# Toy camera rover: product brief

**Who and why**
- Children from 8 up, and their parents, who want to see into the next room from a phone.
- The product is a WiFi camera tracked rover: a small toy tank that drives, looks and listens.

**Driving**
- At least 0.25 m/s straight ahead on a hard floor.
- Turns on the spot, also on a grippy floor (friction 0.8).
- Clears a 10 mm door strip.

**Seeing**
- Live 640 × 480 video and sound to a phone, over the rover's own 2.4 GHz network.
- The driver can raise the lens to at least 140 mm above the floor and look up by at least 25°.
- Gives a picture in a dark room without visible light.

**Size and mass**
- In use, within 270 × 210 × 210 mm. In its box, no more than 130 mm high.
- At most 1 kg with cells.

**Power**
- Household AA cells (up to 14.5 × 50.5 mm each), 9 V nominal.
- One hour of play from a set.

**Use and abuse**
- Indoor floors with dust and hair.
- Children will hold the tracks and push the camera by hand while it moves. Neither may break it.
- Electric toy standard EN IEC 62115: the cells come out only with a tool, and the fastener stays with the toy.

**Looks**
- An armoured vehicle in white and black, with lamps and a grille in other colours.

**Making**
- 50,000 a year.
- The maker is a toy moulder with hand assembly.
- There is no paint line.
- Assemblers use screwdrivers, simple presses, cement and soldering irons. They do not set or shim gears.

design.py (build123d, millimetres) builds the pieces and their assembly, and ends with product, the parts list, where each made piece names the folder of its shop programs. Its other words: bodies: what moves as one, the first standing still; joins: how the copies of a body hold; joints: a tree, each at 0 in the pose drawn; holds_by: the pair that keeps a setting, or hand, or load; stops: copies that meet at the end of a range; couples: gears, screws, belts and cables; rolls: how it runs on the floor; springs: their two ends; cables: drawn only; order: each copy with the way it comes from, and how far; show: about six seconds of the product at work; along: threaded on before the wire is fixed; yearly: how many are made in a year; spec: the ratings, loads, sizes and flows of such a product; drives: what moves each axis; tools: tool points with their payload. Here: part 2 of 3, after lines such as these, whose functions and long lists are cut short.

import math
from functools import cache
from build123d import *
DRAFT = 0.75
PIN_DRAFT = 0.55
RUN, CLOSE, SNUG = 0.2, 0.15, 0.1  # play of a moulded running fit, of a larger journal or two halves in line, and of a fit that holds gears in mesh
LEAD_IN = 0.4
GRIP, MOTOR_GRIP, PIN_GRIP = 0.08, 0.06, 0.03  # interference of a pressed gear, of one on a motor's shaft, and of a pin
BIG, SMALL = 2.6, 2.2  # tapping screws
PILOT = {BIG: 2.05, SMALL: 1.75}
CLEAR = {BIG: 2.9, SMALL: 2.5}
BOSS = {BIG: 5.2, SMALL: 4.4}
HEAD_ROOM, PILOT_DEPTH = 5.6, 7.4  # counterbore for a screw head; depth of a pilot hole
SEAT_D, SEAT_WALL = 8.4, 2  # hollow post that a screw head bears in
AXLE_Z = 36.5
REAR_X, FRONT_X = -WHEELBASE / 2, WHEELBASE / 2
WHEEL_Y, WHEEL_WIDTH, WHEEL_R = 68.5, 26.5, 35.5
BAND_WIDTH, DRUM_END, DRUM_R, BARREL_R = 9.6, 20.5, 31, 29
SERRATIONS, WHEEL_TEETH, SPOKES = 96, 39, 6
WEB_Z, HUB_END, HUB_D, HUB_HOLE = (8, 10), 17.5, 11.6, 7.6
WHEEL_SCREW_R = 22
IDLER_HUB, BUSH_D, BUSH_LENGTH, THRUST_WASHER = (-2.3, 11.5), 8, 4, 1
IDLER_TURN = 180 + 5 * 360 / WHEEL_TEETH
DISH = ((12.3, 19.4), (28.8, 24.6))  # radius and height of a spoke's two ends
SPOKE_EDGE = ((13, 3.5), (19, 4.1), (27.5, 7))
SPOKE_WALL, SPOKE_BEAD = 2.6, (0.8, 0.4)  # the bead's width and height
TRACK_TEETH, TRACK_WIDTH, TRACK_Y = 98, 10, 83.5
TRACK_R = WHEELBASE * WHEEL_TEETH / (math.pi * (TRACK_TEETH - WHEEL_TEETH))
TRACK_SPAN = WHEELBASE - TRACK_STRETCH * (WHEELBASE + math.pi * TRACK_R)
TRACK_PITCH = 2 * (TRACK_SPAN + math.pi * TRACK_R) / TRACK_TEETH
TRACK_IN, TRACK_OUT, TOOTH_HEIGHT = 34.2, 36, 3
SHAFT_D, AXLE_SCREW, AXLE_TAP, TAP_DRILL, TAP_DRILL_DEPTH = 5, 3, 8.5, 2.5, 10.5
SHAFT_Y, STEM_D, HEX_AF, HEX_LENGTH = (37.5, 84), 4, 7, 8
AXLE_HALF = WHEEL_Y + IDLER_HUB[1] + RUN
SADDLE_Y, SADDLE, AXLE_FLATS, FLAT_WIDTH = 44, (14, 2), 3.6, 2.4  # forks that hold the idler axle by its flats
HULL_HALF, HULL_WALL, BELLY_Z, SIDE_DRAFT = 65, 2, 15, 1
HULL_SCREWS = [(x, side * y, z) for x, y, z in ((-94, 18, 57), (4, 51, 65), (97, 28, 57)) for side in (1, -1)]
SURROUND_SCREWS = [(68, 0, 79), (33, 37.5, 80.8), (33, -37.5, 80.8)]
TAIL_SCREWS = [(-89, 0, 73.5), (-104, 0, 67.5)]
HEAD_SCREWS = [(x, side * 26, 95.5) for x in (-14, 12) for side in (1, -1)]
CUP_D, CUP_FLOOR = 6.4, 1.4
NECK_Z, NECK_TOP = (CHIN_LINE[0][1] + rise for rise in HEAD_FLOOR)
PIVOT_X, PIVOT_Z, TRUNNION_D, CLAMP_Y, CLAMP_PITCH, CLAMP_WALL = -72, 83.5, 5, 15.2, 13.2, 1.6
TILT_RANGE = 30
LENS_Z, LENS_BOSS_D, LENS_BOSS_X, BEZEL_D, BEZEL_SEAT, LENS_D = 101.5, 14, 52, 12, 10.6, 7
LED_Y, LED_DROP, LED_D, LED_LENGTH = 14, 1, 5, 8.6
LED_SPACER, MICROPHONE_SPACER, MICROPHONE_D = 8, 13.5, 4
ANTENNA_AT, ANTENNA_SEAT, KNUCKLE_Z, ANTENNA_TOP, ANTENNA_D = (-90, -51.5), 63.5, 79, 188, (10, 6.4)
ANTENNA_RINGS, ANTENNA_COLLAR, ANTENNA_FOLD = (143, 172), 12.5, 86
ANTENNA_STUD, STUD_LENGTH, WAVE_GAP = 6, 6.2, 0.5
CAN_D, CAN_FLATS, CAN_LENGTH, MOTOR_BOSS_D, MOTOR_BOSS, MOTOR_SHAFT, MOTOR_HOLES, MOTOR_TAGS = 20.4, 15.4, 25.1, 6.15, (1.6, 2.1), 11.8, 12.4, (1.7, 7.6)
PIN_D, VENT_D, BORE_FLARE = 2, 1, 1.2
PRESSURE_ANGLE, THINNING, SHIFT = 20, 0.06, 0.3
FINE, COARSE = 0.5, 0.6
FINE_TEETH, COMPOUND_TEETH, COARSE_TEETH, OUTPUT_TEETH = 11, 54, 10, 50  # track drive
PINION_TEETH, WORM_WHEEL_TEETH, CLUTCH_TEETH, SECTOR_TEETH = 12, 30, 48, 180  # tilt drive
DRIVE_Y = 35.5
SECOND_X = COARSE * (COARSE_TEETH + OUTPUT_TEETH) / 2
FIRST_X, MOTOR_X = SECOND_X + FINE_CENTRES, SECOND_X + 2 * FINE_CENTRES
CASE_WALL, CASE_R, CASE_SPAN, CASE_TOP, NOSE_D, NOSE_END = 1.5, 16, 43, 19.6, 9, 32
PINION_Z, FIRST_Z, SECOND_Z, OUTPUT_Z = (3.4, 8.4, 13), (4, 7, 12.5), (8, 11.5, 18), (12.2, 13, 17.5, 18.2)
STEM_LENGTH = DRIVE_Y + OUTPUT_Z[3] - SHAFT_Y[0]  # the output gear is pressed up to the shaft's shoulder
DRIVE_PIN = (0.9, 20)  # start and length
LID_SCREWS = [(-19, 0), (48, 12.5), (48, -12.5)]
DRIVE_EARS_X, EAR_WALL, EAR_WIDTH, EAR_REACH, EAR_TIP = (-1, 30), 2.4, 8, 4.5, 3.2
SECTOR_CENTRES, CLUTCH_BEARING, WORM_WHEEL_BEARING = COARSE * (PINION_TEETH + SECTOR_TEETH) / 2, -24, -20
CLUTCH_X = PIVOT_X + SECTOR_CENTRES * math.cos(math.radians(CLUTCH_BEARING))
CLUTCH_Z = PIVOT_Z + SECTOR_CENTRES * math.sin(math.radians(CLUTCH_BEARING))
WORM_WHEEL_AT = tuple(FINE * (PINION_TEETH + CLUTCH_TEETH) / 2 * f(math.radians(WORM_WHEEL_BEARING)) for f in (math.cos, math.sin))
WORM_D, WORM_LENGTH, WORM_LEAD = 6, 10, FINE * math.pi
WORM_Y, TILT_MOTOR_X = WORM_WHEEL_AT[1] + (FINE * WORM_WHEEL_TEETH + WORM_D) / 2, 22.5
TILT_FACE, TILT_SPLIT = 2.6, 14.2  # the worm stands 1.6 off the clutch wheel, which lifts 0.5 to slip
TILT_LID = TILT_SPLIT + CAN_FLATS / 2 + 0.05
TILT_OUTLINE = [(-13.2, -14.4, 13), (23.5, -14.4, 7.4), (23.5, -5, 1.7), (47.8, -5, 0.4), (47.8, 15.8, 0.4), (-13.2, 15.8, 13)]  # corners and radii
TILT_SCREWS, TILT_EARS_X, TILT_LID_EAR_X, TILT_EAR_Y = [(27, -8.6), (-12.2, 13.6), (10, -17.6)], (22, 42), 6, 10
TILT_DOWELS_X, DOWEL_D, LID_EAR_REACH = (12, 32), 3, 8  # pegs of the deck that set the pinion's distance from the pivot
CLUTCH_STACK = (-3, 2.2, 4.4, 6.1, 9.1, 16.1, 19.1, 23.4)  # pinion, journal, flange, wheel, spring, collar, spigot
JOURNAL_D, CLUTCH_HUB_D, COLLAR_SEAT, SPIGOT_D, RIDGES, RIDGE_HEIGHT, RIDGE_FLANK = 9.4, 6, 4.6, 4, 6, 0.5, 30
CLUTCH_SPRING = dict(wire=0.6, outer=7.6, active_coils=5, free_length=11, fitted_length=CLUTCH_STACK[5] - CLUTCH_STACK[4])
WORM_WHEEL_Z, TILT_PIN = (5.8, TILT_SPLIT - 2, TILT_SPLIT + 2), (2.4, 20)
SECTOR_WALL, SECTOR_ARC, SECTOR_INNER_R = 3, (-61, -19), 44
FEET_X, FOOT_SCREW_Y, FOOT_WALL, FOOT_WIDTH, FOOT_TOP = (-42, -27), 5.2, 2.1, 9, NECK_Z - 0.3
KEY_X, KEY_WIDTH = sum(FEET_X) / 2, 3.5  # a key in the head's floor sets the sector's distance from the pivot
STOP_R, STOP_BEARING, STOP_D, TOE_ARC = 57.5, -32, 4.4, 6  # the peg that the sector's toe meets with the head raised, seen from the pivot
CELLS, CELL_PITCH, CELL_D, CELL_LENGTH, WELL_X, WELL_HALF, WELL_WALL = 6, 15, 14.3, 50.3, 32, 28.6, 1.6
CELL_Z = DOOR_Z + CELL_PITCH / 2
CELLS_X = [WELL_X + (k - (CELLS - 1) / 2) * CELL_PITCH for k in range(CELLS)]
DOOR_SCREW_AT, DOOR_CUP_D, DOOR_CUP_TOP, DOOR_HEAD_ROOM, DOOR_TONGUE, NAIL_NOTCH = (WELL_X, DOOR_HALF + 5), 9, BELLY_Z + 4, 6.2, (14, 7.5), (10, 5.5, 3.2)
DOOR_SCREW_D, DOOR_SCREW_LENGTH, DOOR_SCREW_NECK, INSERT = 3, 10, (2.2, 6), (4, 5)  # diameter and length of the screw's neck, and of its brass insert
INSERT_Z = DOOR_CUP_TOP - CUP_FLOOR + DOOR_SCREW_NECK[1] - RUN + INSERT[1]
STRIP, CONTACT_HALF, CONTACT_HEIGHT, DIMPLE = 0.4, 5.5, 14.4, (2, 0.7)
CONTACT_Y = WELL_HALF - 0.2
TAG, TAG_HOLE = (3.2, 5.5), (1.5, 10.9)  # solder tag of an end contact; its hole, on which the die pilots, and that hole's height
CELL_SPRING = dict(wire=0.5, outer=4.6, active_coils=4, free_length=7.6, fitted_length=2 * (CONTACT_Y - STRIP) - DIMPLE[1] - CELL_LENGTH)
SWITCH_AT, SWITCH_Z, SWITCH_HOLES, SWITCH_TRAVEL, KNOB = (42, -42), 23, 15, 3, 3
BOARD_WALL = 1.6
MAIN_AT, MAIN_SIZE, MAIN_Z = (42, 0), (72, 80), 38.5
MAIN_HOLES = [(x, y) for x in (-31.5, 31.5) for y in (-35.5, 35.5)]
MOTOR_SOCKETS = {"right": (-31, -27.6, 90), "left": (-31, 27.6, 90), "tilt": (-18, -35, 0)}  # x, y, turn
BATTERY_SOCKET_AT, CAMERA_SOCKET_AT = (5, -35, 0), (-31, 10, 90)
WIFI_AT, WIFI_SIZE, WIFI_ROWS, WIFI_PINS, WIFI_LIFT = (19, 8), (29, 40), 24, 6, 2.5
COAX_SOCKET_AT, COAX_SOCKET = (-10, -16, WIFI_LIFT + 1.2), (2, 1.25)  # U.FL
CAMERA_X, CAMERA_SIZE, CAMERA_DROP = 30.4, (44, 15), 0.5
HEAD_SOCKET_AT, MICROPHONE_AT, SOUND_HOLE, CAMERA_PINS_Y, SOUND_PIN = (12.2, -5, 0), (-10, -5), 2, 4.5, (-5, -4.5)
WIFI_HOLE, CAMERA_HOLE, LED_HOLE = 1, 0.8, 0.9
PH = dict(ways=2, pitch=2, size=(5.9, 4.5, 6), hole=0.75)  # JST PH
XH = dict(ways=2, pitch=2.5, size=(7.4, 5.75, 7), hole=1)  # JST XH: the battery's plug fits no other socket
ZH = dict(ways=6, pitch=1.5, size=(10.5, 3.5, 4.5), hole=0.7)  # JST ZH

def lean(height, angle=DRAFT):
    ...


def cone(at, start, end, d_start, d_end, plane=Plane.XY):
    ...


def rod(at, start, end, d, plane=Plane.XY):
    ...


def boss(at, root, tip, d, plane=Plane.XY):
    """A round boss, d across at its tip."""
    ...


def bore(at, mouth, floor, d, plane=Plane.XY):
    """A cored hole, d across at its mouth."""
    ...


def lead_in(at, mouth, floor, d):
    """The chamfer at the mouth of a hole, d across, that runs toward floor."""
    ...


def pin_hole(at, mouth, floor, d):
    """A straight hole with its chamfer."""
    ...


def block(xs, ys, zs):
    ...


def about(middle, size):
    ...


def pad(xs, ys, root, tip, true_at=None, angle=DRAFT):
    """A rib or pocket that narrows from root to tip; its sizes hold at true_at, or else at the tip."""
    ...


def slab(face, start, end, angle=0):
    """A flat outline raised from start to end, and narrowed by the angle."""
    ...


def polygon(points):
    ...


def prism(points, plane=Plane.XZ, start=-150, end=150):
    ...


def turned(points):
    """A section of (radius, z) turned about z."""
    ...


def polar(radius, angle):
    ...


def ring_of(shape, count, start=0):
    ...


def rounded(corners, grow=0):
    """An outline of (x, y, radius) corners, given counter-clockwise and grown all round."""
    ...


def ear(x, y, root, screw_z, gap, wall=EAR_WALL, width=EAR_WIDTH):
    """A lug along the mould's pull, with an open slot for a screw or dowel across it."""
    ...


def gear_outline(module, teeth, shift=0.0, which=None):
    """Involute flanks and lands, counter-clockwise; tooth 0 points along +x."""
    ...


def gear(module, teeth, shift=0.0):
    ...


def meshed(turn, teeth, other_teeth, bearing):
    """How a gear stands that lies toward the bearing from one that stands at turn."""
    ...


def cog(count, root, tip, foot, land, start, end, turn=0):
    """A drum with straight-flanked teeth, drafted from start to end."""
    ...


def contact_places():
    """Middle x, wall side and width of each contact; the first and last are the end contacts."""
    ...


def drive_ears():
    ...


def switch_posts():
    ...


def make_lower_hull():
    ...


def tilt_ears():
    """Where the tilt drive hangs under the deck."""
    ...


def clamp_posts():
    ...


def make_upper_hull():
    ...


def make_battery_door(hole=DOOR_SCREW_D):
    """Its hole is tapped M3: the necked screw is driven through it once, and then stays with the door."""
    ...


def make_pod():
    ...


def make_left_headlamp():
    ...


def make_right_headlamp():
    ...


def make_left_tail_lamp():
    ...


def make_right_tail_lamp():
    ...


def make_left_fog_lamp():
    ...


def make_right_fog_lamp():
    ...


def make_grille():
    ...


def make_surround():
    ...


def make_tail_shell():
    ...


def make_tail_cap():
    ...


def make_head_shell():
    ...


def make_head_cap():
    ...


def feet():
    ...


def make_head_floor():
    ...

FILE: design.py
def make_pivot_clamp():
    with BuildPart() as clamp:
        with BuildSketch():
            SlotCenterToCenter(CLAMP_PITCH, 5.8)
        extrude(amount=CLAMP_WALL)
        with BuildSketch(Plane.XZ):
            Circle(TRUNNION_D / 2 + CLAMP_WALL)
            split(bisect_by=Plane.XZ, keep=Keep.BOTTOM)
        extrude(amount=2.9, both=True)
        add(rod((0, 0), -4, 4, TRUNNION_D + SNUG, Plane.XZ), mode=Mode.SUBTRACT)
        with GridLocations(CLAMP_PITCH, 0, 2, 1):
            Hole(CLEAR[SMALL] / 2)
    return clamp.part


def make_lens_bezel():
    with BuildPart() as bezel:
        with BuildSketch(Plane.XZ):
            Polygon((LENS_D / 2 + 0.2, -3), (BEZEL_SEAT / 2 - 0.3, -3), (BEZEL_SEAT / 2 - 0.02, -2.6), (BEZEL_SEAT / 2, 0), (BEZEL_D / 2, 0), (BEZEL_D / 2, 0.7), (BEZEL_D / 2 - 0.5, 1.2),
                    (LENS_D / 2 + 0.4, 1.2), (LENS_D / 2 - 0.3, 0.5), (LENS_D / 2 - 0.3, 0), (LENS_D / 2 + 0.15, -0.4), align=None)
        revolve(axis=Axis.Z)
    return bezel.part


# Wheels and tracks; z runs outward from the wheel's inner face

def wheel_screws():
    return [polar(WHEEL_SCREW_R, k * 120) for k in range(3)]


def make_wheel_face():
    (r0, z0), (r1, z1) = DISH
    rim = [(r1, z1), (r1 + 0.6, 25.4), (31, 25.4), (31.7, WHEEL_WIDTH), (33.4, WHEEL_WIDTH), (34.3, 26.1), (34.7, 25.2), (34.8, 23.4), (WHEEL_R - 0.05, 22.8),
           (WHEEL_R, DRUM_END), (33.3, DRUM_END), (33.1, 23.9), (30.6, 23.9), (30.5, DRUM_END), (r1 + 0.1, DRUM_END), (r1, z1 - SPOKE_WALL)]
    hub = [(r0, z0 - SPOKE_WALL + 0.8), (7.5, HUB_END + 0.1), (7.4, 22.2), (5.3, 22.2), (5.2, HUB_END + 0.1), (HUB_HOLE / 2, HUB_END + 0.1), (HUB_HOLE / 2 + 0.1, 23.4), (HUB_HOLE / 2 + 0.5, 23.8),
           (7, 23.8), (7.5, 24.4), (8.4, 24.4), (9, 23.8), (9.2, 20.6), (r0 - 0.7, 20.6), (r0, z0)]
    near, far = SPOKE_EDGE, [tuple(Vector(x, -y).rotate(Axis.Z, 360 / SPOKES))[:2] for x, y in SPOKE_EDGE]
    with BuildPart() as face:
        add(turned(rim + hub))
        with BuildSketch(mode=Mode.PRIVATE) as window:
            with BuildLine():
                ThreePointArc(*near)
                ThreePointArc(near[2], polar(math.hypot(*near[2]), 180 / SPOKES), far[2])
                ThreePointArc(*far)
                ThreePointArc(far[0], polar(math.hypot(*near[0]), 180 / SPOKES), near[0])
            make_face()
            fillet(window.vertices(), 1.5)
        # A raised bead runs along each edge of a spoke
        beads = ring_of(slab(Face(window.face().outer_wire().offset_2d(SPOKE_BEAD[0])), 15, WHEEL_WIDTH), SPOKES)
        over_spokes = Pos(0, 0, SPOKE_BEAD[1]) * turned([(r0, z0), (r1, z1), (r1, z1 - 1), (r0, z0 - 1)]) & turned([(15.5, 0), (27, 0), (27, WHEEL_WIDTH), (15.5, WHEEL_WIDTH)])
        add([bead & over_spokes for bead in beads])
        add(ring_of(slab(window.face(), 15, WHEEL_WIDTH), SPOKES), mode=Mode.SUBTRACT)
        # A tapering rib and two rivet dimples on each spoke
        rib = slab(polygon([(15, -0.45), (r1 - 0.5, -1.1), (r1 - 0.5, 1.1), (15, 0.45)]), 15, WHEEL_WIDTH)
        add(ring_of(rib & prism([(r0, z0 - 1), (r1, z1 - 1), (r1, z1 + 0.6), (r0, z0 + 0.6)]), SPOKES))
        add([dimple for y in (-3.4, 3.4) for dimple in ring_of(rod((25.8, y), 23.1, WHEEL_WIDTH, 1.8), SPOKES)], mode=Mode.SUBTRACT)
        add([boss(at, 21, WEB_Z[1], BOSS[BIG]) for at in wheel_screws()])
        add([bore(at, WEB_Z[1], 20, PILOT[BIG]) for at in wheel_screws()], mode=Mode.SUBTRACT)
    return face.part


def wheel_drum(hub_start):
    """The inner half of a wheel: serrated band, toothed drum, spokes and hub."""
    with BuildPart() as drum:
        add(cog(SERRATIONS, WHEEL_R - 0.6, WHEEL_R, 1.7, 0.7, BAND_WIDTH, 0))
        add(cog(WHEEL_TEETH, DRUM_R, TRACK_IN - 0.1, 3, 1.7, BAND_WIDTH, DRUM_END, 90 + 180 / WHEEL_TEETH))
        add([boss((0, 0), 0, WEB_Z[0], 2 * WHEEL_R - 4.4), boss((0, 0), DRUM_END, WEB_Z[0], 2 * BARREL_R)], mode=Mode.SUBTRACT)
        with BuildSketch(Plane.XY.offset(WEB_Z[0])):
            with PolarLocations(BARREL_R / 2 + 0.3, SPOKES):
                Rectangle(BARREL_R, 7)
            Circle(12.5)
            with Locations(wheel_screws()):
                Circle(5.2)
        extrude(amount=WEB_Z[1] - WEB_Z[0])
        add([boss(at, WEB_Z[1], WEB_Z[1] + 1.2, 8) - rod(at, WEB_Z[1], WEB_Z[1] + 2, BOSS[BIG] + 0.2) for at in wheel_screws()])  # collars that clock the face
        add([boss((0, 0), WEB_Z[0], hub_start, HUB_D), boss((0, 0), WEB_Z[1], HUB_END, HUB_D)])
        add(ring_of(pad((HUB_D / 2 - 0.5, WHEEL_SCREW_R - 3.6), about(0, 1.2), WEB_Z[0] + 0.5, 3.5), SPOKES))  # ribs behind the spokes
        with Locations(Plane.XY.offset(WEB_Z[1])), Locations(wheel_screws()):
            Hole(CLEAR[BIG] / 2, depth=3)
    return drum.part


def make_drive_wheel():
    floor = SHAFT_Y[1] - WHEEL_Y
    with BuildPart() as wheel:
        add(wheel_drum(0))
        add(slab(polygon([polar((HEX_AF + CLOSE + 2 * lean(floor, PIN_DRAFT)) / math.sqrt(3), k * 60) for k in range(6)]), 0, floor, PIN_DRAFT), mode=Mode.SUBTRACT)
        add([rod((0, 0), floor, HUB_END, AXLE_SCREW + 0.4), cone((0, 0), 0, 0.7, HEX_AF + 1.4, HEX_AF)], mode=Mode.SUBTRACT)
    return wheel.part


def make_idler_wheel():
    with BuildPart() as wheel:
        add(wheel_drum(IDLER_HUB[0]))
        for end, way in zip(IDLER_HUB, (1, -1)):  # seats of the two bushes
            add([boss((0, 0), end, sum(IDLER_HUB) / 2, SHAFT_D + 0.6), rod((0, 0), end, end + way * BUSH_LENGTH, BUSH_D - GRIP),
                 cone((0, 0), end, end + way * 1.1, BUSH_D + 0.5, BUSH_D - GRIP)], mode=Mode.SUBTRACT)
        add(boss((0, 0), HUB_END, IDLER_HUB[1], BUSH_D + 0.5), mode=Mode.SUBTRACT)
    return wheel.part


def track_stations():
    """A place on the line between the centres of the track's two ends for each tooth, with y pointing outward."""
    for k in range(TRACK_TEETH):
        lap, run = divmod(k, TRACK_TEETH // 2)
        run *= TRACK_PITCH
        yield Rot(0, 0, 180 * lap) * Pos(min(run, TRACK_SPAN) - TRACK_SPAN / 2, 0) * Rot(0, 0, -math.degrees(max(run - TRACK_SPAN, 0) / TRACK_R))


def make_track():
    # Drawn at its moulded length: each end reaches into its wheel by as much as that wheel stretches it
    tooth = polygon([(-1.6, TRACK_IN + 0.3), (-0.7, TRACK_IN - TOOTH_HEIGHT), (0.7, TRACK_IN - TOOTH_HEIGHT), (1.6, TRACK_IN + 0.3)])
    cleat = polygon([(-1.1, TRACK_OUT - 0.3), (1.1, TRACK_OUT - 0.3), (0.6, AXLE_Z), (-0.6, AXLE_Z)])
    with BuildPart() as track:
        with BuildSketch():
            SlotCenterToCenter(TRACK_SPAN, 2 * TRACK_OUT)
            SlotCenterToCenter(TRACK_SPAN, 2 * TRACK_IN, mode=Mode.SUBTRACT)
        extrude(amount=TRACK_WIDTH / 2, both=True)
        add([slab(station * rib, *about(0, TRACK_WIDTH)) for station in track_stations() for rib in (tooth, cleat)])
    return track.part


def tapped_hole():
    thread, drill = AXLE_SCREW / 2, TAP_DRILL / 2
    return turned([(0, 0), (thread, 0), (thread, -AXLE_TAP), (drill, -AXLE_TAP), (drill, -TAP_DRILL_DEPTH), (0, -TAP_DRILL_DEPTH - lean(drill, 31))])


def shaft_section(head_r):
    """The drive shaft from its tip: stem, shoulder, journal, and a chamfered head of the radius given."""
    length, land = SHAFT_Y[1] - SHAFT_Y[0], HEX_AF / 2 - LEAD_IN
    return [(0, 0), (STEM_D / 2 - LEAD_IN, 0), (STEM_D / 2, LEAD_IN), (STEM_D / 2, STEM_LENGTH), (SHAFT_D / 2, STEM_LENGTH), (SHAFT_D / 2, length - HEX_LENGTH),
            (head_r, length - HEX_LENGTH), (head_r, length - head_r + land), (land, length), (0, length)]


def make_drive_shaft():
    length = SHAFT_Y[1] - SHAFT_Y[0]
    with BuildPart() as shaft:  # the stem is knurled to 4.25 under the output gear, and so passes the lid's 5.15 bearing freely
        add(turned(shaft_section(HEX_AF / math.sqrt(3) + 0.1)))
        with BuildSketch():
            RegularPolygon(HEX_AF / 2, 6, major_radius=False)
        extrude(amount=length, mode=Mode.INTERSECT)
        with Locations((0, 0, length)):
            add(tapped_hole(), mode=Mode.SUBTRACT)
    return shaft.part


def make_idler_axle():
    with BuildPart() as axle:
        Cylinder(SHAFT_D / 2, 2 * AXLE_HALF)
        chamfer(axle.edges().filter_by(GeomType.CIRCLE), 0.3)
        with Locations(Pos(0, 0, AXLE_HALF), Pos(0, 0, -AXLE_HALF) * Rot(180, 0, 0)):
            add(tapped_hole(), mode=Mode.SUBTRACT)
        with Locations([(side * (AXLE_FLATS + 2) / 2, 0, z) for side in (1, -1) for z in (-SADDLE_Y, SADDLE_Y)]):
            Box(2, SHAFT_D, FLAT_WIDTH, mode=Mode.SUBTRACT)
    return axle.part


# Track drive

def case_outline(grow=0):
    radius = CASE_R + grow
    return Face(Wire([Edge.make_line((0, -radius), (CASE_SPAN, -radius)), Edge.make_three_point_arc((CASE_SPAN, -radius), (CASE_SPAN + radius, 0), (CASE_SPAN, radius)),
                      Edge.make_line((CASE_SPAN, radius), (0, radius)), Edge.make_three_point_arc((0, radius), (-radius, 0), (0, -radius))]))


def motor_screws():
    return [(MOTOR_X, y) for y in about(0, MOTOR_HOLES)]


def make_gear_case():
    with BuildPart() as case:
        add(slab(case_outline(CASE_WALL), CASE_TOP, 0, DRAFT))
        add(slab(case_outline(), CASE_TOP, CASE_WALL, DRAFT), mode=Mode.SUBTRACT)
        add([cone(LID_SCREWS[0], 0, CASE_TOP, BOSS[SMALL], BOSS[SMALL] + 2 * lean(CASE_TOP)), *[boss(at, 1, CASE_TOP, BOSS[SMALL] + 0.6) for at in LID_SCREWS[1:]]])
        add([boss((0, 0), 1, OUTPUT_Z[0] - RUN, 7), boss((SECOND_X, 0), 1, SECOND_Z[0] - RUN, 4), boss((FIRST_X, 0), 1, FIRST_Z[0] - RUN, 4.4)])
        add([ear(x, 0, 0.5, -EAR_REACH, CLEAR[BIG]) for x in DRIVE_EARS_X])
        holes = [bore(at, CASE_TOP, CASE_TOP - PILOT_DEPTH, PILOT[SMALL]) for at in LID_SCREWS] + [boss(at, 0, CASE_TOP - PILOT_DEPTH, 2.3) for at in LID_SCREWS]
        holes += [boss((0, 0), OUTPUT_Z[0], CASE_WALL, STEM_D + SNUG), lead_in((0, 0), OUTPUT_Z[0] - RUN, 0, STEM_D + SNUG + 2 * lean(OUTPUT_Z[0] - CASE_WALL))]
        holes += [pin_hole((x, 0), z - RUN, DRIVE_PIN[0], PIN_D - PIN_GRIP) for x, z in ((SECOND_X, SECOND_Z[0]), (FIRST_X, FIRST_Z[0]))]
        holes += [rod((MOTOR_X, 0), 0, CASE_WALL, MOTOR_BOSS_D + 0.1), *[rod(at, 0, CASE_WALL, 2.3) for at in motor_screws()]]
        add(holes, mode=Mode.SUBTRACT)
    return case.part


def make_gear_lid():
    with BuildPart() as lid:
        with BuildSketch(Plane.XY.offset(CASE_TOP)):
            add(case_outline(CASE_WALL))
            with Locations(LID_SCREWS[0]):
                Circle(BOSS[SMALL] / 2 + 0.3)
        extrude(amount=CASE_WALL)
        with BuildSketch(Plane.XY.offset(CASE_TOP)):
            add(case_outline(-0.1))
        extrude(amount=-1.2)
        chamfer(lid.faces().sort_by(Axis.Z)[0].edges(), LEAD_IN)
        with BuildSketch(Plane.XY.offset(CASE_TOP)):
            add(case_outline(-1.2))
            with Locations(LID_SCREWS):
                Circle(BOSS[SMALL] / 2 + 1.2)
        extrude(amount=-1.2, mode=Mode.SUBTRACT)
        add([boss((0, 0), CASE_TOP, NOSE_END, NOSE_D - 0.1), boss((0, 0), CASE_TOP, OUTPUT_Z[3] + RUN, NOSE_D)])
        add([boss((x, 0), CASE_TOP + CASE_WALL / 2, tip, 4.4) for x, z in ((SECOND_X, SECOND_Z[2]), (FIRST_X, FIRST_Z[2])) for tip in (z + RUN, sum(DRIVE_PIN) + CASE_WALL)])
        holes = [boss((0, 0), OUTPUT_Z[3], NOSE_END, SHAFT_D + CLOSE), lead_in((0, 0), NOSE_END, 0, SHAFT_D + CLOSE), *[rod(at, CASE_TOP, NOSE_END, CLEAR[SMALL]) for at in LID_SCREWS]]
        add(holes + [pin_hole((x, 0), start + RUN, sum(DRIVE_PIN) + RUN, PIN_D + SNUG) for x, start in ((SECOND_X, SECOND_Z[2]), (FIRST_X, FIRST_Z[2]))], mode=Mode.SUBTRACT)
    return lid.part


def relief(inner, outer, face, floor):
    """A ring cored out of a gear's side, which leaves hub, web and rim."""
    return turned([(inner, face), (inner + 0.3, floor), (outer - 0.3, floor), (outer, face)])


def gear_bore(start, end):
    """A straight running fit on a steel pin, flared at both ends."""
    r = (PIN_D + SNUG) / 2
    return turned([(0, start), (r + LEAD_IN, start), (r, start + BORE_FLARE), (r, end - BORE_FLARE), (r + LEAD_IN, end), (0, end)])


def compound(levels, module, teeth):
    """A fine wheel under a pinion."""
    with BuildPart() as pair:
        extrude(Pos(0, 0, levels[0]) * gear(FINE, COMPOUND_TEETH, -SHIFT), levels[1] - levels[0])
        extrude(Pos(0, 0, levels[1]) * gear(module, teeth, SHIFT), levels[2] - levels[1])
        add(relief(2.8, FINE * COMPOUND_TEETH / 2 - 2.4, levels[0], levels[1] - 1.6), mode=Mode.SUBTRACT)
        add(gear_bore(levels[0], levels[2]), mode=Mode.SUBTRACT)
    return pair.part


def make_motor_pinion():
    start, hub, end = PINION_Z
    with BuildPart() as pinion:  # it is pressed on until the shaft's end meets the floor of its bore
        extrude(Pos(0, 0, start) * gear(FINE, FINE_TEETH, SHIFT), hub - start)
        add(boss((0, 0), hub, end, 4.2))
        add([pin_hole((0, 0), start, MOTOR_SHAFT, PIN_D - MOTOR_GRIP), rod((0, 0), MOTOR_SHAFT, end, VENT_D)], mode=Mode.SUBTRACT)
    return pinion.part


def make_first_gear():
    return compound(FIRST_Z, FINE, FINE_TEETH)


def make_second_gear():
    return compound(SECOND_Z, COARSE, COARSE_TEETH)


def make_output_gear():
    with BuildPart() as wheel:
        extrude(Pos(0, 0, OUTPUT_Z[1]) * gear(COARSE, OUTPUT_TEETH, -SHIFT), OUTPUT_Z[2] - OUTPUT_Z[1])
        add(rod((0, 0), OUTPUT_Z[0], OUTPUT_Z[3], 2 * STEM_D))
        add([relief(4.1, 12.2, OUTPUT_Z[1], OUTPUT_Z[1] + 1.3), relief(4.1, 12.2, OUTPUT_Z[2], OUTPUT_Z[2] - 1.3)], mode=Mode.SUBTRACT)
        Hole((STEM_D - GRIP) / 2)
        add(cone((0, 0), OUTPUT_Z[3], OUTPUT_Z[3] - 0.4, STEM_D + 0.5, STEM_D - 0.2), mode=Mode.SUBTRACT)
    return wheel.part


# Tilt drive

def motor_ways(way):
    """Seats for the motor's bosses and notches for its tags."""
    end = TILT_MOTOR_X + CAN_LENGTH
    notches = [pad((end - 1, end + 3), about(WORM_Y + side * MOTOR_TAGS[1], 2.2), TILT_SPLIT + way, TILT_SPLIT - way * 3.2) for side in (1, -1)]
    return [rod((WORM_Y, TILT_SPLIT), TILT_MOTOR_X - 2, end + 3, MOTOR_BOSS_D + 0.05, Plane.YZ), *notches]


def tilt_half(face, floor):
    """Half of the tilt drive's box, from its outer face to the split, with the seats for the motor's two bosses."""
    way = math.copysign(1, TILT_SPLIT - face)
    with BuildPart() as half:
        add(slab(rounded(TILT_OUTLINE, CASE_WALL), TILT_SPLIT, face, DRAFT))
        add(slab(rounded(TILT_OUTLINE), TILT_SPLIT, floor, DRAFT), mode=Mode.SUBTRACT)
        add(pad((TILT_MOTOR_X - 1.4, TILT_MOTOR_X - 0.15), (WORM_Y - 4.6, TILT_OUTLINE[4][1] + 0.5), floor - way * 0.5, TILT_SPLIT))
        add(motor_ways(way), mode=Mode.SUBTRACT)
    return half.part


def make_tilt_case():
    floor, stop = TILT_FACE + CASE_WALL, tuple(a - b for a, b in zip(polar(STOP_R, STOP_BEARING), polar(SECTOR_CENTRES, CLUTCH_BEARING)))
    with BuildPart() as case:
        add(tilt_half(TILT_FACE, floor))
        add([boss(at, TILT_SPLIT, TILT_FACE, BOSS[SMALL]) for at in TILT_SCREWS])
        add([boss(WORM_WHEEL_AT, floor - 0.5, tip, 4.4) for tip in (WORM_WHEEL_Z[0] - RUN, TILT_PIN[0] - 1.2)])
        add([pad(about(TILT_MOTOR_X + x, 1.2), about(WORM_Y, 12), floor - 0.5, TILT_SPLIT - CAN_FLATS / 2 - 0.05) for x in (5, 20)])
        for places, gap in ((TILT_EARS_X, CLEAR[BIG]), (TILT_DOWELS_X, DOWEL_D + SNUG)):
            add([ear(x, TILT_EAR_Y, TILT_FACE + 0.5, TILT_FACE - EAR_REACH, gap) for x in places])
        add(boss(stop, TILT_FACE + 0.5, -SECTOR_WALL / 2, STOP_D))
        holes = [bore(at, TILT_SPLIT, floor, PILOT[SMALL]) for at in TILT_SCREWS] + [bore(stop, floor, 0, 1.6)]
        add(holes + [pin_hole((0, 0), floor, TILT_FACE, JOURNAL_D + CLOSE), pin_hole(WORM_WHEEL_AT, WORM_WHEEL_Z[0] - RUN, TILT_PIN[0], PIN_D - PIN_GRIP)], mode=Mode.SUBTRACT)
    return case.part


def make_tilt_lid():
    face = TILT_LID + CASE_WALL
    with BuildPart() as lid:
        add(tilt_half(face, TILT_LID))
        add([rod(at, TILT_SPLIT, TILT_SPLIT + SEAT_WALL, BOSS[SMALL] + 1) - slab(rounded(TILT_OUTLINE, CASE_WALL / 2), 0, face) for at in TILT_SCREWS])
        add([boss(WORM_WHEEL_AT, TILT_LID + 0.5, WORM_WHEEL_Z[2] + RUN, 4.4), boss((0, 0), TILT_LID + 0.5, CLUTCH_STACK[6] + RUN, 7.5)])
        add(ear(TILT_LID_EAR_X, TILT_EAR_Y, face - 0.5, face + LID_EAR_REACH, CLEAR[BIG]))
        holes = [rod(at, TILT_SPLIT, face, CLEAR[SMALL]) for at in TILT_SCREWS] + [boss(at, face, TILT_SPLIT + SEAT_WALL, 4.4) for at in TILT_SCREWS]
        add(holes + [pin_hole((0, 0), CLUTCH_STACK[6] + RUN, face, SPIGOT_D + SNUG), pin_hole(WORM_WHEEL_AT, WORM_WHEEL_Z[2] + RUN, sum(TILT_PIN) + RUN, PIN_D + SNUG)], mode=Mode.SUBTRACT)
    return lid.part


def make_worm():
    """Right-handed, one start; its middle lies at z = 0, where a gap faces +x."""
    tip, root, slope = WORM_D / 2 + FINE, WORM_D / 2 - 1.25 * FINE, math.tan(math.radians(PRESSURE_ANGLE))
    gap = [(r, side * (WORM_LEAD / 4 + 0.04 + (r - WORM_D / 2) * slope)) for r, side in ((root, -1), (tip + 0.1, -1), (tip + 0.1, 1), (root, 1))]
    turn = Solid.sweep(Plane.XZ * polygon(gap), Wire(Edge.make_helix(WORM_LEAD, WORM_LEAD, WORM_D / 2)), is_frenet=True)
    with BuildPart() as worm:
        Cylinder(tip, WORM_LENGTH, rotation=(0, 0, 45))
        chamfer(worm.edges().filter_by(GeomType.CIRCLE), 1.2)
        for k in range(-4, 4):
            add(Pos(0, 0, k * WORM_LEAD) * turn, mode=Mode.SUBTRACT)
        Hole(VENT_D / 2)
        add(rod((0, 0), -WORM_LENGTH / 2, WORM_WHEEL_AT[0] - TILT_MOTOR_X + MOTOR_SHAFT, PIN_D - MOTOR_GRIP), mode=Mode.SUBTRACT)  # the shaft's end stops on this floor
        add(cone((0, 0), -WORM_LENGTH / 2, -WORM_LENGTH / 2 + 2.5, PIN_D + 0.3, PIN_D - MOTOR_GRIP), mode=Mode.SUBTRACT)
    return worm.part


def make_worm_wheel():
    with BuildPart() as pair:
        extrude(Pos(0, 0, WORM_WHEEL_Z[0]) * gear(FINE, PINION_TEETH, SHIFT), WORM_WHEEL_Z[1] - WORM_WHEEL_Z[0])
        extrude(Pos(0, 0, WORM_WHEEL_Z[1]) * gear(FINE, WORM_WHEEL_TEETH), WORM_WHEEL_Z[2] - WORM_WHEEL_Z[1])
        add(relief(2.6, 5.4, WORM_WHEEL_Z[2], WORM_WHEEL_Z[1] + 1.8), mode=Mode.SUBTRACT)
        add(gear_bore(WORM_WHEEL_Z[0], WORM_WHEEL_Z[2]), mode=Mode.SUBTRACT)
    return pair.part


def ridges(inner, outer):
    """The clutch's radial ridges, with shallow flanks."""
    z, foot = CLUTCH_STACK[3], 0.2 + (RIDGE_HEIGHT + 0.1) / math.tan(math.radians(RIDGE_FLANK))
    return ring_of(prism([(-foot, z - 0.1), (foot, z - 0.1), (0.2, z + RIDGE_HEIGHT), (-0.2, z + RIDGE_HEIGHT)], Plane.YZ, inner, outer), RIDGES)


def make_clutch_pinion():
    start, journal, flange, wheel, _, collar, spigot, end = CLUTCH_STACK
    with BuildPart() as pinion:
        extrude(Pos(0, 0, start) * gear(COARSE, PINION_TEETH, SHIFT), journal - start)
        add([rod((0, 0), journal, flange, JOURNAL_D), rod((0, 0), flange, wheel, 14), *ridges(4, 6.7)])
        # The hub steps down to the collar's seat; that shoulder sets the spring's length
        add([bore((0, 0), wheel, collar, CLUTCH_HUB_D), bore((0, 0), collar, spigot, COLLAR_SEAT), bore((0, 0), spigot, end, SPIGOT_D)])
        chamfer(pinion.faces().sort_by(Axis.Z)[-1].edges(), LEAD_IN)
        add([bore((0, 0), start, 10.5, 3.4), bore((0, 0), end, 11.8, 1.8)], mode=Mode.SUBTRACT)
    return pinion.part


def make_clutch_wheel():
    with BuildPart() as wheel:
        extrude(Pos(0, 0, CLUTCH_STACK[3]) * gear(FINE, CLUTCH_TEETH, -SHIFT), CLUTCH_STACK[4] - CLUTCH_STACK[3])
        add([*ridges(3.8, 7), relief(4.6, 9.6, CLUTCH_STACK[4], CLUTCH_STACK[4] - 1)], mode=Mode.SUBTRACT)
        add(pin_hole((0, 0), CLUTCH_STACK[3], CLUTCH_STACK[4], CLUTCH_HUB_D + SNUG), mode=Mode.SUBTRACT)
    return wheel.part


def make_clutch_collar():
    with BuildPart() as collar:
        with BuildSketch(Plane.XY.offset(CLUTCH_STACK[5])):
            Circle(5)
        extrude(amount=CLUTCH_STACK[6] - CLUTCH_STACK[5])
        add([shape((0, 0), *CLUTCH_STACK[5:7], COLLAR_SEAT - GRIP) for shape in (bore, lead_in)], mode=Mode.SUBTRACT)
    return collar.part


def make_sector():
    """About the head's pivot, x forward and y up."""
    first, last = (round(angle * SECTOR_TEETH / 360) for angle in SECTOR_ARC)
    teeth = gear_outline(COARSE, SECTOR_TEETH, -SHIFT, range(first, last + 1))
    (rear, front), y = (x - PIVOT_X for x in FEET_X), FOOT_TOP - FOOT_WALL / 2 - PIVOT_Z
    toe, root = STOP_BEARING - TILT_RANGE - math.degrees(math.asin((STOP_D / 2 + 0.05) / STOP_R)), (teeth[0] @ 0).length
    back = [polar(SECTOR_INNER_R, angle) for angle in (-30, -50, toe - TOE_ARC)]
    with BuildPart() as sector:
        with BuildSketch():
            with BuildLine():
                add(teeth)
                Polyline(teeth[-1] @ 1, polar(root - 0.5, -12), (front + FOOT_WIDTH / 2 - 0.5, y), (rear - FOOT_WIDTH / 2 + 0.5, y), back[0])
                ThreePointArc(*back)
                Polyline(back[2], polar(STOP_R + 3, toe - TOE_ARC), polar(STOP_R + 3, toe), polar(root, toe), teeth[0] @ 0)
            make_face()
        extrude(amount=SECTOR_WALL / 2, both=True)
        add([ear(x - PIVOT_X, y, 0, z, CLEAR[SMALL], FOOT_WALL, FOOT_WIDTH) for x, z in feet()])
        add(block(about(KEY_X - PIVOT_X, KEY_WIDTH), (y - 1, NECK_TOP - PIVOT_Z), about(0, SECTOR_WALL)))
        chamfer(sector.edges().filter_by(Axis.Z).group_by(Axis.Y)[-1], LEAD_IN)
    return sector.part


def spring(sizes):
    with BuildPart() as coil:
        with BuildSketch():
            Circle(sizes["outer"] / 2)
            Circle(sizes["outer"] / 2 - sizes["wire"], mode=Mode.SUBTRACT)
        extrude(amount=sizes["fitted_length"])
    return coil.part


def make_clutch_spring():
    return spring(CLUTCH_SPRING)


# Battery contacts and boards

def make_cell_spring():
    return spring(CELL_SPRING)


def contact_outline(width, tag=False):
    """A plate with a barb on each edge; it slides toward +y into its rails."""
    x, y = width / 2, CONTACT_HEIGHT / 2
    half = [(x, -y, 0.5), (x, 1, 0.2), (x + 0.12, 1.4, 0.2), (x + 0.12, 3.4, 0.2), (x - 0.4, y, 0.5)]
    half += [(TAG[0] / 2, y, 0.3), (TAG[0] / 2, y + TAG[1], 1)] if tag else []
    return half + [(-u, v, radius) for u, v, radius in half[::-1]]


def contact(width, dimples, tag=False):
    top, height = DIMPLE
    with BuildPart() as plate:
        extrude(rounded(contact_outline(width, tag)), STRIP, dir=(0, 0, 1))
        add([cone((x, 0), STRIP, STRIP + height, top + 2 * height, top) for x in dimples])
        add([cone((x, 0), 0, height, top + 2 * height, top) for x in dimples], mode=Mode.SUBTRACT)
        with Locations((0, TAG_HOLE[1] if tag else 0)):
            Hole(TAG_HOLE[0] / 2)
    return plate.part


def make_bridge_contact():
    return contact(CELL_PITCH + 2 * CONTACT_HALF, about(0, CELL_PITCH))


def make_end_contact():
    return contact(2 * CONTACT_HALF, [0], tag=True)


def row(count, pitch):
    return [(k - (count - 1) / 2) * pitch for k in range(count)]


def socket_pins(kind, at):
    return [tuple(Vector(at[:2]) + Vector(x, 0).rotate(Axis.Z, at[2]))[:2] for x in row(kind["ways"], kind["pitch"])]


def wifi_pins(on_board=False):
    return [(x + WIFI_AT[0] * on_board, y + WIFI_AT[1] * on_board) for x in about(0, WIFI_ROWS) for y in row(WIFI_PINS, 2.54)]


def camera_pins():
    return [(x, CAMERA_PINS_Y) for x in row(4, 2)] + [SOUND_PIN]


def lamp_pins(side):
    return [(side * LED_Y + x, -LED_DROP) for x in row(2, 2.54)]


def microphone_pins():
    return [(MICROPHONE_AT[0] + x, MICROPHONE_AT[1]) for x in row(2, 2)]


def make_main_board():
    with BuildPart() as board:
        with BuildSketch():
            RectangleRounded(*MAIN_SIZE, 2)
            with Locations(MAIN_HOLES):
                Circle(CLEAR[BIG] / 2, mode=Mode.SUBTRACT)
            with Locations([pin for at in MOTOR_SOCKETS.values() for pin in socket_pins(PH, at)]):
                Circle(PH["hole"] / 2, mode=Mode.SUBTRACT)
            with Locations(socket_pins(XH, BATTERY_SOCKET_AT)):
                Circle(XH["hole"] / 2, mode=Mode.SUBTRACT)
            with Locations(socket_pins(ZH, CAMERA_SOCKET_AT)):
                Circle(ZH["hole"] / 2, mode=Mode.SUBTRACT)
            with Locations(wifi_pins(True)):
                Circle(WIFI_HOLE / 2, mode=Mode.SUBTRACT)
        extrude(amount=BOARD_WALL)
    return board.part


def make_camera_board():
    with BuildPart() as board:  # the origin lies on the lens's axis
        with BuildSketch():
            with Locations((0, -CAMERA_DROP)):
                RectangleRounded(*CAMERA_SIZE, 1)
            with Locations(camera_pins() + microphone_pins()):
                Circle(CAMERA_HOLE / 2, mode=Mode.SUBTRACT)
            with Locations(lamp_pins(1) + lamp_pins(-1)):
                Circle(LED_HOLE / 2, mode=Mode.SUBTRACT)
            with Locations(socket_pins(ZH, HEAD_SOCKET_AT)):
                Circle(ZH["hole"] / 2, mode=Mode.SUBTRACT)
        extrude(amount=BOARD_WALL)
    return board.part


# Bought parts

def make_motor_can():
    with BuildPart() as can:
        with BuildSketch():
            Circle(CAN_D / 2)
            Rectangle(CAN_FLATS, CAN_D + 1, mode=Mode.INTERSECT)
        extrude(amount=-CAN_LENGTH)
        add(rod((0, 0), MOTOR_BOSS[0], -CAN_LENGTH - MOTOR_BOSS[1], MOTOR_BOSS_D))
        add([block(about(side * MOTOR_TAGS[0], 1.8), about(side * MOTOR_TAGS[1], 0.4), (-CAN_LENGTH, -CAN_LENGTH - 3.8)) for side in (1, -1)])
        add([rod((0, 0), MOTOR_BOSS[0], -CAN_LENGTH - 1, PIN_D + 0.05), *[rod((0, y), 0, -3.5, 2) for y in about(0, MOTOR_HOLES)]], mode=Mode.SUBTRACT)
    return can.part


def make_motor_rotor():
    with BuildPart() as rotor:
        add(rod((0, 0), -CAN_LENGTH - 0.9, MOTOR_SHAFT, PIN_D))
        chamfer(rotor.edges().sort_by(Axis.Z)[-1], 0.2)
    return rotor.part

def make_motor_capacitor():
    """It lies across the motor's tail, with a lead soldered to each tag."""
    z, x = -CAN_LENGTH - MOTOR_BOSS[1] - 1.2, MOTOR_TAGS[0] - 0.4
    with BuildPart() as disc:
        add(rod((0, 0), z - 1, z + 1, 4))
        fillet(disc.edges().filter_by(GeomType.CIRCLE), 0.6)
        add([rod((side * x, z), 0, -side * (MOTOR_TAGS[1] - 0.2), 0.5, Plane.XZ) for side in (1, -1)])
    return disc.part


def make_antenna_base():
    """About the knuckle's pin; an M6 stud holds it in the deck."""
    radius, seat = ANTENNA_D[0] / 2, ANTENNA_SEAT - KNUCKLE_Z
    with BuildPart() as base:
        add(turned([(0.7, seat - STUD_LENGTH), (ANTENNA_STUD / 2, seat - STUD_LENGTH), (ANTENNA_STUD / 2, seat), (ANTENNA_COLLAR / 2, seat), (ANTENNA_COLLAR / 2, seat + 6.2),
                    (radius, seat + 7.2), (radius, -radius - 0.2), (0, -radius - 0.2), (0, seat), (0.7, seat)]))
        add([block(about(0, 2 * radius - 1), (-2, 2), (-radius - 1, 0)), rod((0, 0), -2, 2, 2 * radius - 1, Plane.XZ), rod((0, 0), -radius, radius, 2.2, Plane.XZ)])
    return base.part


def make_antenna_whip():
    (foot, tip), length = (d / 2 for d in ANTENNA_D), ANTENNA_TOP - KNUCKLE_Z
    with BuildPart() as whip:
        with BuildSketch(Plane.XZ) as section:
            Polygon((0, -foot - 0.2), (foot, -foot - 0.2), (foot, 6), (tip, length), (0, length), align=None)
            fillet(section.vertices().group_by(Axis.Y)[-1].sort_by(Axis.X)[-1], 2.4)
            with Locations([(foot + (tip - foot) * (z - 6) / (length - 6) + 0.1, z) for ring in ANTENNA_RINGS for z in (ring - KNUCKLE_Z + dz for dz in row(3, 2.2))]):
                Circle(0.55, mode=Mode.SUBTRACT)
        revolve(axis=Axis.Z)
        add([block((-6, 6), (-2, 2), (-6, foot + 0.2)), rod((0, 0), -6, 6, 2.2, Plane.XZ)], mode=Mode.SUBTRACT)
        add(block((0, 6), (-6, 6), (-6, 0)) - rod((0, 0), -7, 7, 2 * foot + 0.2, Plane.XZ), mode=Mode.SUBTRACT)
    return whip.part


def make_switch_body():
    with BuildPart() as body:
        add([block(about(0, SWITCH_HOLES + 4.6), about(0, 5.7), (0, 0.5)), block(about(0, 10.4), about(0, 5.7), (0, 5.5))])
        add([block(about(x, 1.4), about(0, 0.4), (5.5, 8.5)) for x in row(3, 3)])
        add([block(about(0, KNOB + SWITCH_TRAVEL), about(0, KNOB + 0.1), (0, 1)), block(about(0, KNOB + SWITCH_TRAVEL + 2), about(0, KNOB + 1.1), (1, 3.1))], mode=Mode.SUBTRACT)
        with GridLocations(SWITCH_HOLES, 0, 2, 1):
            Hole(CLEAR[SMALL] / 2)
    return body.part


def make_switch_slider():
    with BuildPart() as slider:
        add([block(about(0, KNOB), about(0, KNOB), (BELLY_Z - SWITCH_Z, 2)), block(about(0, KNOB + 1.8), about(0, KNOB + 1), (1, 3.1))])
    return slider.part


def leads(places, length, d=0.5):
    return [rod(at, 0, -length, d) for at in places]


def socket(kind):
    length, width, height = kind["size"]
    with BuildPart() as header:
        Box(length, width, height, align=(Align.CENTER, Align.CENTER, Align.MIN))
        add([block(about(0, length - 1), about(0, width - 1), (1.5, height)), block(about(0, 1.4), (0, width), (2.5, height))], mode=Mode.SUBTRACT)
        add(leads(socket_pins(kind, (0, 0, 0)), BOARD_WALL + 1.4))
    return header.part


def plug(kind):
    length, width, height = kind["size"]
    with BuildPart() as housing:  # keyed by a rib
        add([block(about(0, length - 0.97), about(0, width - 0.97), (1.5, height)), block(about(0, length), about(0, width), (height, height + 2))])
        add(block(about(0, 1.2), (0, width / 2), (2.7, height)))
    return housing.part


def make_wifi_module():
    with BuildPart() as module:
        add([block(*(about(0, size) for size in WIFI_SIZE), (WIFI_LIFT, WIFI_LIFT + 1.2)), block((-10, 10), (-10, 17), (WIFI_LIFT + 1.2, WIFI_LIFT + 3.6))])
        add([block(about(x, 2.5), about(0, WIFI_PINS * 2.54), (0, WIFI_LIFT)) for x in about(0, WIFI_ROWS)] + leads(wifi_pins(), BOARD_WALL + 1.4, 0.7))
        add(rod(COAX_SOCKET_AT, COAX_SOCKET_AT[2], COAX_SOCKET_AT[2] + COAX_SOCKET[1], COAX_SOCKET[0]))
    return module.part


def make_antenna_plug():
    with BuildPart() as cap:  # crimped on the antenna's lead, which leaves toward -y
        add([rod((0, 0), 0.2, 2.5, 3), block(about(0, 2), (-4, 0), (0.7, 2.5))])
        add(rod((0, 0), 0, COAX_SOCKET[1], COAX_SOCKET[0] - 0.03), mode=Mode.SUBTRACT)
    return cap.part


def make_camera():
    front = LENS_BOSS_X - 0.6 - CAMERA_X - BOARD_WALL
    with BuildPart() as camera:
        Box(12, 12, 4, align=(Align.CENTER, Align.CENTER, Align.MIN))
        add([rod((0, 0), 4, 9, 9), rod((0, 0), 9, front, LENS_D), *leads(camera_pins(), BOARD_WALL + 1)])
        chamfer(camera.faces().sort_by(Axis.Z)[-1].edges(), LEAD_IN)
        add(cone((0, 0), front, front - 1, LENS_D - 1.5, 2.5), mode=Mode.SUBTRACT)
    return camera.part


def make_infrared_lamp():
    with BuildPart() as led:
        add([rod((0, 0), LED_SPACER, LED_SPACER + LED_LENGTH, LED_D), rod((0, 0), LED_SPACER, LED_SPACER + 1, LED_D + 0.8)])
        fillet(led.edges().sort_by(Axis.Z)[-1], LED_D / 2 - 0.1)
        add([rod((x, 0), -BOARD_WALL - 1, LED_SPACER, 0.6) for x in row(2, 2.54)])
    return led.part


def make_microphone():
    with BuildPart() as capsule:
        add([rod((0, 0), MICROPHONE_SPACER, MICROPHONE_SPACER + 1.5, MICROPHONE_D), *[rod((x, 0), -BOARD_WALL - 1, MICROPHONE_SPACER, 0.5) for x in row(2, 2)]])
    return capsule.part


def spacer(d, length, pitch):
    with BuildPart() as post:  # it stands a part off its board, square and at its height
        Cylinder(d / 2, length, align=(Align.CENTER, Align.CENTER, Align.MIN))
        with GridLocations(pitch, 0, 2, 1):
            Hole(0.4)
    return post.part


def make_cell():
    with BuildPart() as cell:
        Cylinder(CELL_D / 2, CELL_LENGTH - 1.2, align=(Align.CENTER, Align.CENTER, Align.MIN))
        chamfer(cell.edges().filter_by(GeomType.CIRCLE), 0.45)
        add(rod((0, 0), 1, CELL_LENGTH, 5.1))
    return cell.part


def pan_screw(d, length, head_d, head_height, point, tip_d):
    with BuildPart() as screw:
        add(turned([(0, -length), (tip_d / 2, -length), (d / 2, point - length), (d / 2, 0), (head_d / 2, 0), (head_d / 2, head_height * 0.55), (head_d * 0.32, head_height), (0, head_height)]))
        with BuildSketch(Plane.XY.offset(head_height)):
            Rectangle(d, d / 4)
            Rectangle(d / 4, d)
        extrude(amount=-head_height / 2, mode=Mode.SUBTRACT)
    return screw.part


def tapping_screw(d, length):
    return pan_screw(d, length, 1.9 * d, 0.83 * d, 0.8 * d, 0.2 * d)


def make_door_screw():
    neck, length = DOOR_SCREW_NECK
    with BuildPart() as screw:
        add(pan_screw(DOOR_SCREW_D, DOOR_SCREW_LENGTH, 5.6, 2.4, 0.36, 2.3))
        add(rod((0, 0), 0, -length, DOOR_SCREW_D + 1) - rod((0, 0), 0, -length, neck), mode=Mode.SUBTRACT)
    return screw.part


def make_door_insert():
    with BuildPart() as insert:
        Cylinder(INSERT[0] / 2, INSERT[1], align=(Align.CENTER, Align.CENTER, Align.MAX))
        Hole(DOOR_SCREW_D / 2)
    return insert.part


def make_bush():
    with BuildPart() as bush:
        Cylinder(BUSH_D / 2, BUSH_LENGTH, align=(Align.CENTER, Align.CENTER, Align.MIN))
        chamfer(bush.edges().filter_by(GeomType.CIRCLE), 0.2)
        Hole(SHAFT_D / 2 + 0.015)
    return bush.part


def washer(hole, outside, thickness=0.5):
    with BuildPart() as ring:
        Cylinder(outside / 2, thickness, align=(Align.CENTER, Align.CENTER, Align.MIN))
        Hole(hole / 2)
    return ring.part


def make_nut():
    with BuildPart() as nut:
        with BuildSketch():
            RegularPolygon(5, 6, major_radius=False)
        extrude(amount=3.2)
        Hole(ANTENNA_STUD / 2)
    return nut.part


def dowel(length):
    with BuildPart() as pin:
        Cylinder(PIN_D / 2, length, align=(Align.CENTER, Align.CENTER, Align.MIN))
        chamfer(pin.edges().filter_by(GeomType.CIRCLE), 0.2)
    return pin.part


# Places

UP, DOWN, AHEAD, BACK, LEFT, RIGHT = (0, 0, 1), (0, 0, -1), (1, 0, 0), (-1, 0, 0), (0, 1, 0), (0, -1, 0)
SIDES = {"right": -1, "left": 1}
FLIP = Rot(180, 0, 0)


def outward(x, y, z):
    """A frame whose z points out of the rover's side."""
    return Location((x, y, z), (math.copysign(90, -y), 0, 0))


DRIVES = [outward(REAR_X, side * DRIVE_Y, AXLE_Z) for side in SIDES.values()]
SECOND_TURN = meshed(0, OUTPUT_TEETH, COARSE_TEETH, 0)
FIRST_TURN = meshed(SECOND_TURN, COMPOUND_TEETH, FINE_TEETH, 0)
MOTOR_TURN = meshed(FIRST_TURN, COMPOUND_TEETH, FINE_TEETH, 0)
REAR_WHEELS = [outward(REAR_X, -WHEEL_Y, AXLE_Z), outward(REAR_X, WHEEL_Y, AXLE_Z) * Rot(0, 0, 180)]
FRONT_WHEELS = [outward(FRONT_X, -WHEEL_Y, AXLE_Z) * Rot(0, 0, IDLER_TURN), outward(FRONT_X, WHEEL_Y, AXLE_Z) * Rot(0, 0, 180 - IDLER_TURN)]
HUB_SEATS = [wheel * Pos(0, 0, HUB_END) for wheel in REAR_WHEELS] + [wheel * Pos(0, 0, AXLE_HALF - WHEEL_Y) for wheel in FRONT_WHEELS]
TILT, PIVOT = Location((CLUTCH_X, 0, CLUTCH_Z), (90, 0, 0)), Location((PIVOT_X, 0, PIVOT_Z), (90, 0, 0))
CLUTCH_TURN = meshed(0, SECTOR_TEETH, PINION_TEETH, CLUTCH_BEARING)
WORM_WHEEL_TURN = meshed(CLUTCH_TURN, CLUTCH_TEETH, PINION_TEETH, WORM_WHEEL_BEARING)
CLUTCH, WORM_WHEEL = TILT * Rot(0, 0, CLUTCH_TURN), TILT * Pos(*WORM_WHEEL_AT) * Rot(0, 0, WORM_WHEEL_TURN)
WORM = TILT * Location((WORM_WHEEL_AT[0], WORM_Y, TILT_SPLIT), (0, -90, 0)) * Rot(0, 0, -90 - WORM_WHEEL_TEETH * (WORM_WHEEL_TURN - 90))
MOTORS = [drive * Pos(MOTOR_X, 0) for drive in DRIVES] + [TILT * Location((TILT_MOTOR_X, WORM_Y, TILT_SPLIT), (0, -90, 0))]
CONTACTS = [Location(Plane((x, side * CONTACT_Y, CELL_Z), (side, 0, 0), (0, -side, 0))) for x, side, _ in contact_places()]
CELL_SEATS = [Location(Plane((x, -side * (CONTACT_Y - STRIP), CELL_Z), AHEAD, (0, side, 0))) for x, side in zip(CELLS_X, (1, -1) * CELLS)]
MAIN_TOP = Pos(*MAIN_AT, MAIN_Z + BOARD_WALL)
CAMERA = Location(Plane.YZ.shift_origin((0, 0, LENS_Z)).offset(CAMERA_X))
CAMERA_TOP = CAMERA * Pos(0, 0, BOARD_WALL)
POWER_SOCKETS = [MAIN_TOP * Pos(x, y) * Rot(0, 0, turn) for x, y, turn in MOTOR_SOCKETS.values()]
BATTERY_SOCKET, COAX_PLUG = MAIN_TOP * Pos(*BATTERY_SOCKET_AT[:2]), MAIN_TOP * Pos(*WIFI_AT) * Pos(*COAX_SOCKET_AT)
CAMERA_SOCKETS = [MAIN_TOP * Pos(*CAMERA_SOCKET_AT[:2]) * Rot(0, 0, CAMERA_SOCKET_AT[2]), CAMERA * Pos(*HEAD_SOCKET_AT[:2]) * FLIP]
LAMPS = [CAMERA_TOP * Pos(side * LED_Y, -LED_DROP) for side in SIDES.values()]
KNUCKLE, SWITCH = Pos(*ANTENNA_AT, KNUCKLE_Z), Pos(*SWITCH_AT, SWITCH_Z)

# Tapping screws by what they hold; z points out of each head
SCREWS = {
    "Screw": {
        "right drive": [Pos(*at, AXLE_Z + EAR_WALL / 2) for at in drive_ears()[:2]],
        "left drive": [Pos(*at, AXLE_Z + EAR_WALL / 2) for at in drive_ears()[2:]],
        "board": [MAIN_TOP * Pos(*at) for at in MAIN_HOLES],
        "surround": [Pos(x, y, z - SEAT_WALL) * FLIP for x, y, z in SURROUND_SCREWS],
        "tilt drive": [Pos(*at, CLUTCH_Z + TILT_EAR_Y - EAR_WALL / 2) * FLIP for at in tilt_ears()],
        "hull": [Pos(x, y, z - SEAT_WALL) * FLIP for x, y, z in HULL_SCREWS],
        **{f"wheel {k}": [wheel * Pos(*at, WEB_Z[0]) * FLIP for at in wheel_screws()] for k, wheel in enumerate(REAR_WHEELS + FRONT_WHEELS, 1)}},
    "Long screw": {
        "head": [Pos(x, y, z - SEAT_WALL) * FLIP for x, y, z in HEAD_SCREWS],
        "tail": [Pos(x, y, z - SEAT_WALL) * FLIP for x, y, z in TAIL_SCREWS]},
    "Small screw": {
        **{f"{name} lid": [drive * Pos(*at, CASE_TOP + CASE_WALL) for at in LID_SCREWS] for name, drive in zip(SIDES, DRIVES)},
        "tilt lid": [TILT * Pos(*at, TILT_SPLIT + SEAT_WALL) for at in TILT_SCREWS],
        "clamps": [Pos(*at, PIVOT_Z + CLAMP_WALL) for at in clamp_posts()],
        "sector": [Pos(*at, FOOT_TOP - FOOT_WALL) * FLIP for at in feet()],
        "switch": [Pos(*at, SWITCH_Z + 0.5) for at in switch_posts()]}}


def screwed(kind, screw):
    return [place * screw for places in SCREWS[kind].values() for place in places]


def each(places, piece, within=Location()):
    return [place * within * piece for place in places]


if __name__ == "__main__":
    can, rotor, pin = make_motor_can(), make_motor_rotor(), dowel(DRIVE_PIN[1])
    assembly = Compound(children=[
        Location() * make_lower_hull(),  # Lower hull-1
        Location() * make_upper_hull(),  # Upper hull-1
        Location() * make_battery_door(),  # Battery door-1
        Pos(*DOOR_SCREW_AT, DOOR_CUP_TOP - CUP_FLOOR) * FLIP * make_door_screw(),  # Door screw-1
        Pos(*DOOR_SCREW_AT, INSERT_Z) * make_door_insert(),  # Door insert-1
        *each([outward(0, side * HULL_HALF, AXLE_Z) for side in SIDES.values()], make_pod()),  # Pod
        Location() * make_left_headlamp(),  # Left headlamp-1
        Location() * make_right_headlamp(),  # Right headlamp-1
        Location() * make_left_tail_lamp(),  # Left tail lamp-1
        Location() * make_right_tail_lamp(),  # Right tail lamp-1
        Location() * make_left_fog_lamp(),  # Left fog lamp-1
        Location() * make_right_fog_lamp(),  # Right fog lamp-1
        Location() * make_grille(),  # Grille-1
        Location() * make_surround(),  # Surround-1
        Location() * make_tail_shell(),  # Tail shell-1
        Location() * make_tail_cap(),  # Tail cap-1
        Location() * make_head_shell(),  # Head shell-1
        Location() * make_head_cap(),  # Head cap-1
        Location() * make_head_floor(),  # Head floor-1
        CAMERA * Pos(0, 0, LENS_BOSS_X - CAMERA_X) * make_lens_bezel(),  # Lens bezel-1
        *each([Pos(PIVOT_X, side * CLAMP_Y, PIVOT_Z) for side in SIDES.values()], make_pivot_clamp()),  # Pivot clamp
        KNUCKLE * make_antenna_base(),  # Antenna base-1
        KNUCKLE * make_antenna_whip(),  # Antenna whip-1
        Pos(*ANTENNA_AT, ANTENNA_SEAT - HULL_WALL) * FLIP * washer(6.4, 12),  # Antenna washer-1
        Pos(*ANTENNA_AT, ANTENNA_SEAT - HULL_WALL - WAVE_GAP) * FLIP * make_nut(),  # Antenna nut-1
        *each(REAR_WHEELS, make_drive_wheel()),  # Drive wheel
        *each(FRONT_WHEELS, make_idler_wheel()),  # Idler wheel
        *each([wheel * Pos(0, 0, z) for wheel in FRONT_WHEELS for z in (IDLER_HUB[0], IDLER_HUB[1] - BUSH_LENGTH)], make_bush()),  # Idler bush
        *each(FRONT_WHEELS, washer(5.3, 10, THRUST_WASHER), Pos(0, 0, IDLER_HUB[0] - SNUG - THRUST_WASHER)),  # Thrust washer
        *each(REAR_WHEELS + FRONT_WHEELS, make_wheel_face()),  # Wheel face
        *each([Location((0, side * TRACK_Y, AXLE_Z), (90, 0, 0)) for side in SIDES.values()], make_track()),  # Track
        *each(DRIVES, make_drive_shaft(), Pos(0, 0, SHAFT_Y[0] - DRIVE_Y)),  # Drive shaft
        Location((FRONT_X, 0, AXLE_Z), (90, 0, 0)) * make_idler_axle(),  # Idler axle-1
        *each(HUB_SEATS, washer(3.2, 7)),  # Hub washer
        *each(HUB_SEATS, pan_screw(AXLE_SCREW, 8, 5.6, 2.4, 0.36, 2.3), Pos(0, 0, 0.5)),  # Hub screw
        *each(DRIVES, make_gear_case()),  # Gear case
        *each(DRIVES, make_gear_lid()),  # Gear lid
        *each(DRIVES, make_output_gear()),  # Output gear
        *each(DRIVES, make_second_gear(), Pos(SECOND_X, 0) * Rot(0, 0, SECOND_TURN)),  # Second gear
        *each(DRIVES, make_first_gear(), Pos(FIRST_X, 0) * Rot(0, 0, FIRST_TURN)),  # First gear
        *each(DRIVES, make_motor_pinion(), Pos(MOTOR_X, 0) * Rot(0, 0, MOTOR_TURN)),  # Motor pinion
        *[drive * Pos(x, 0, DRIVE_PIN[0]) * pin for drive in DRIVES for x in (SECOND_X, FIRST_X)],  # Gear pin
        *each(MOTORS[:2], can),  # Drive motor
        *each(MOTORS[:2], rotor),  # Drive rotor
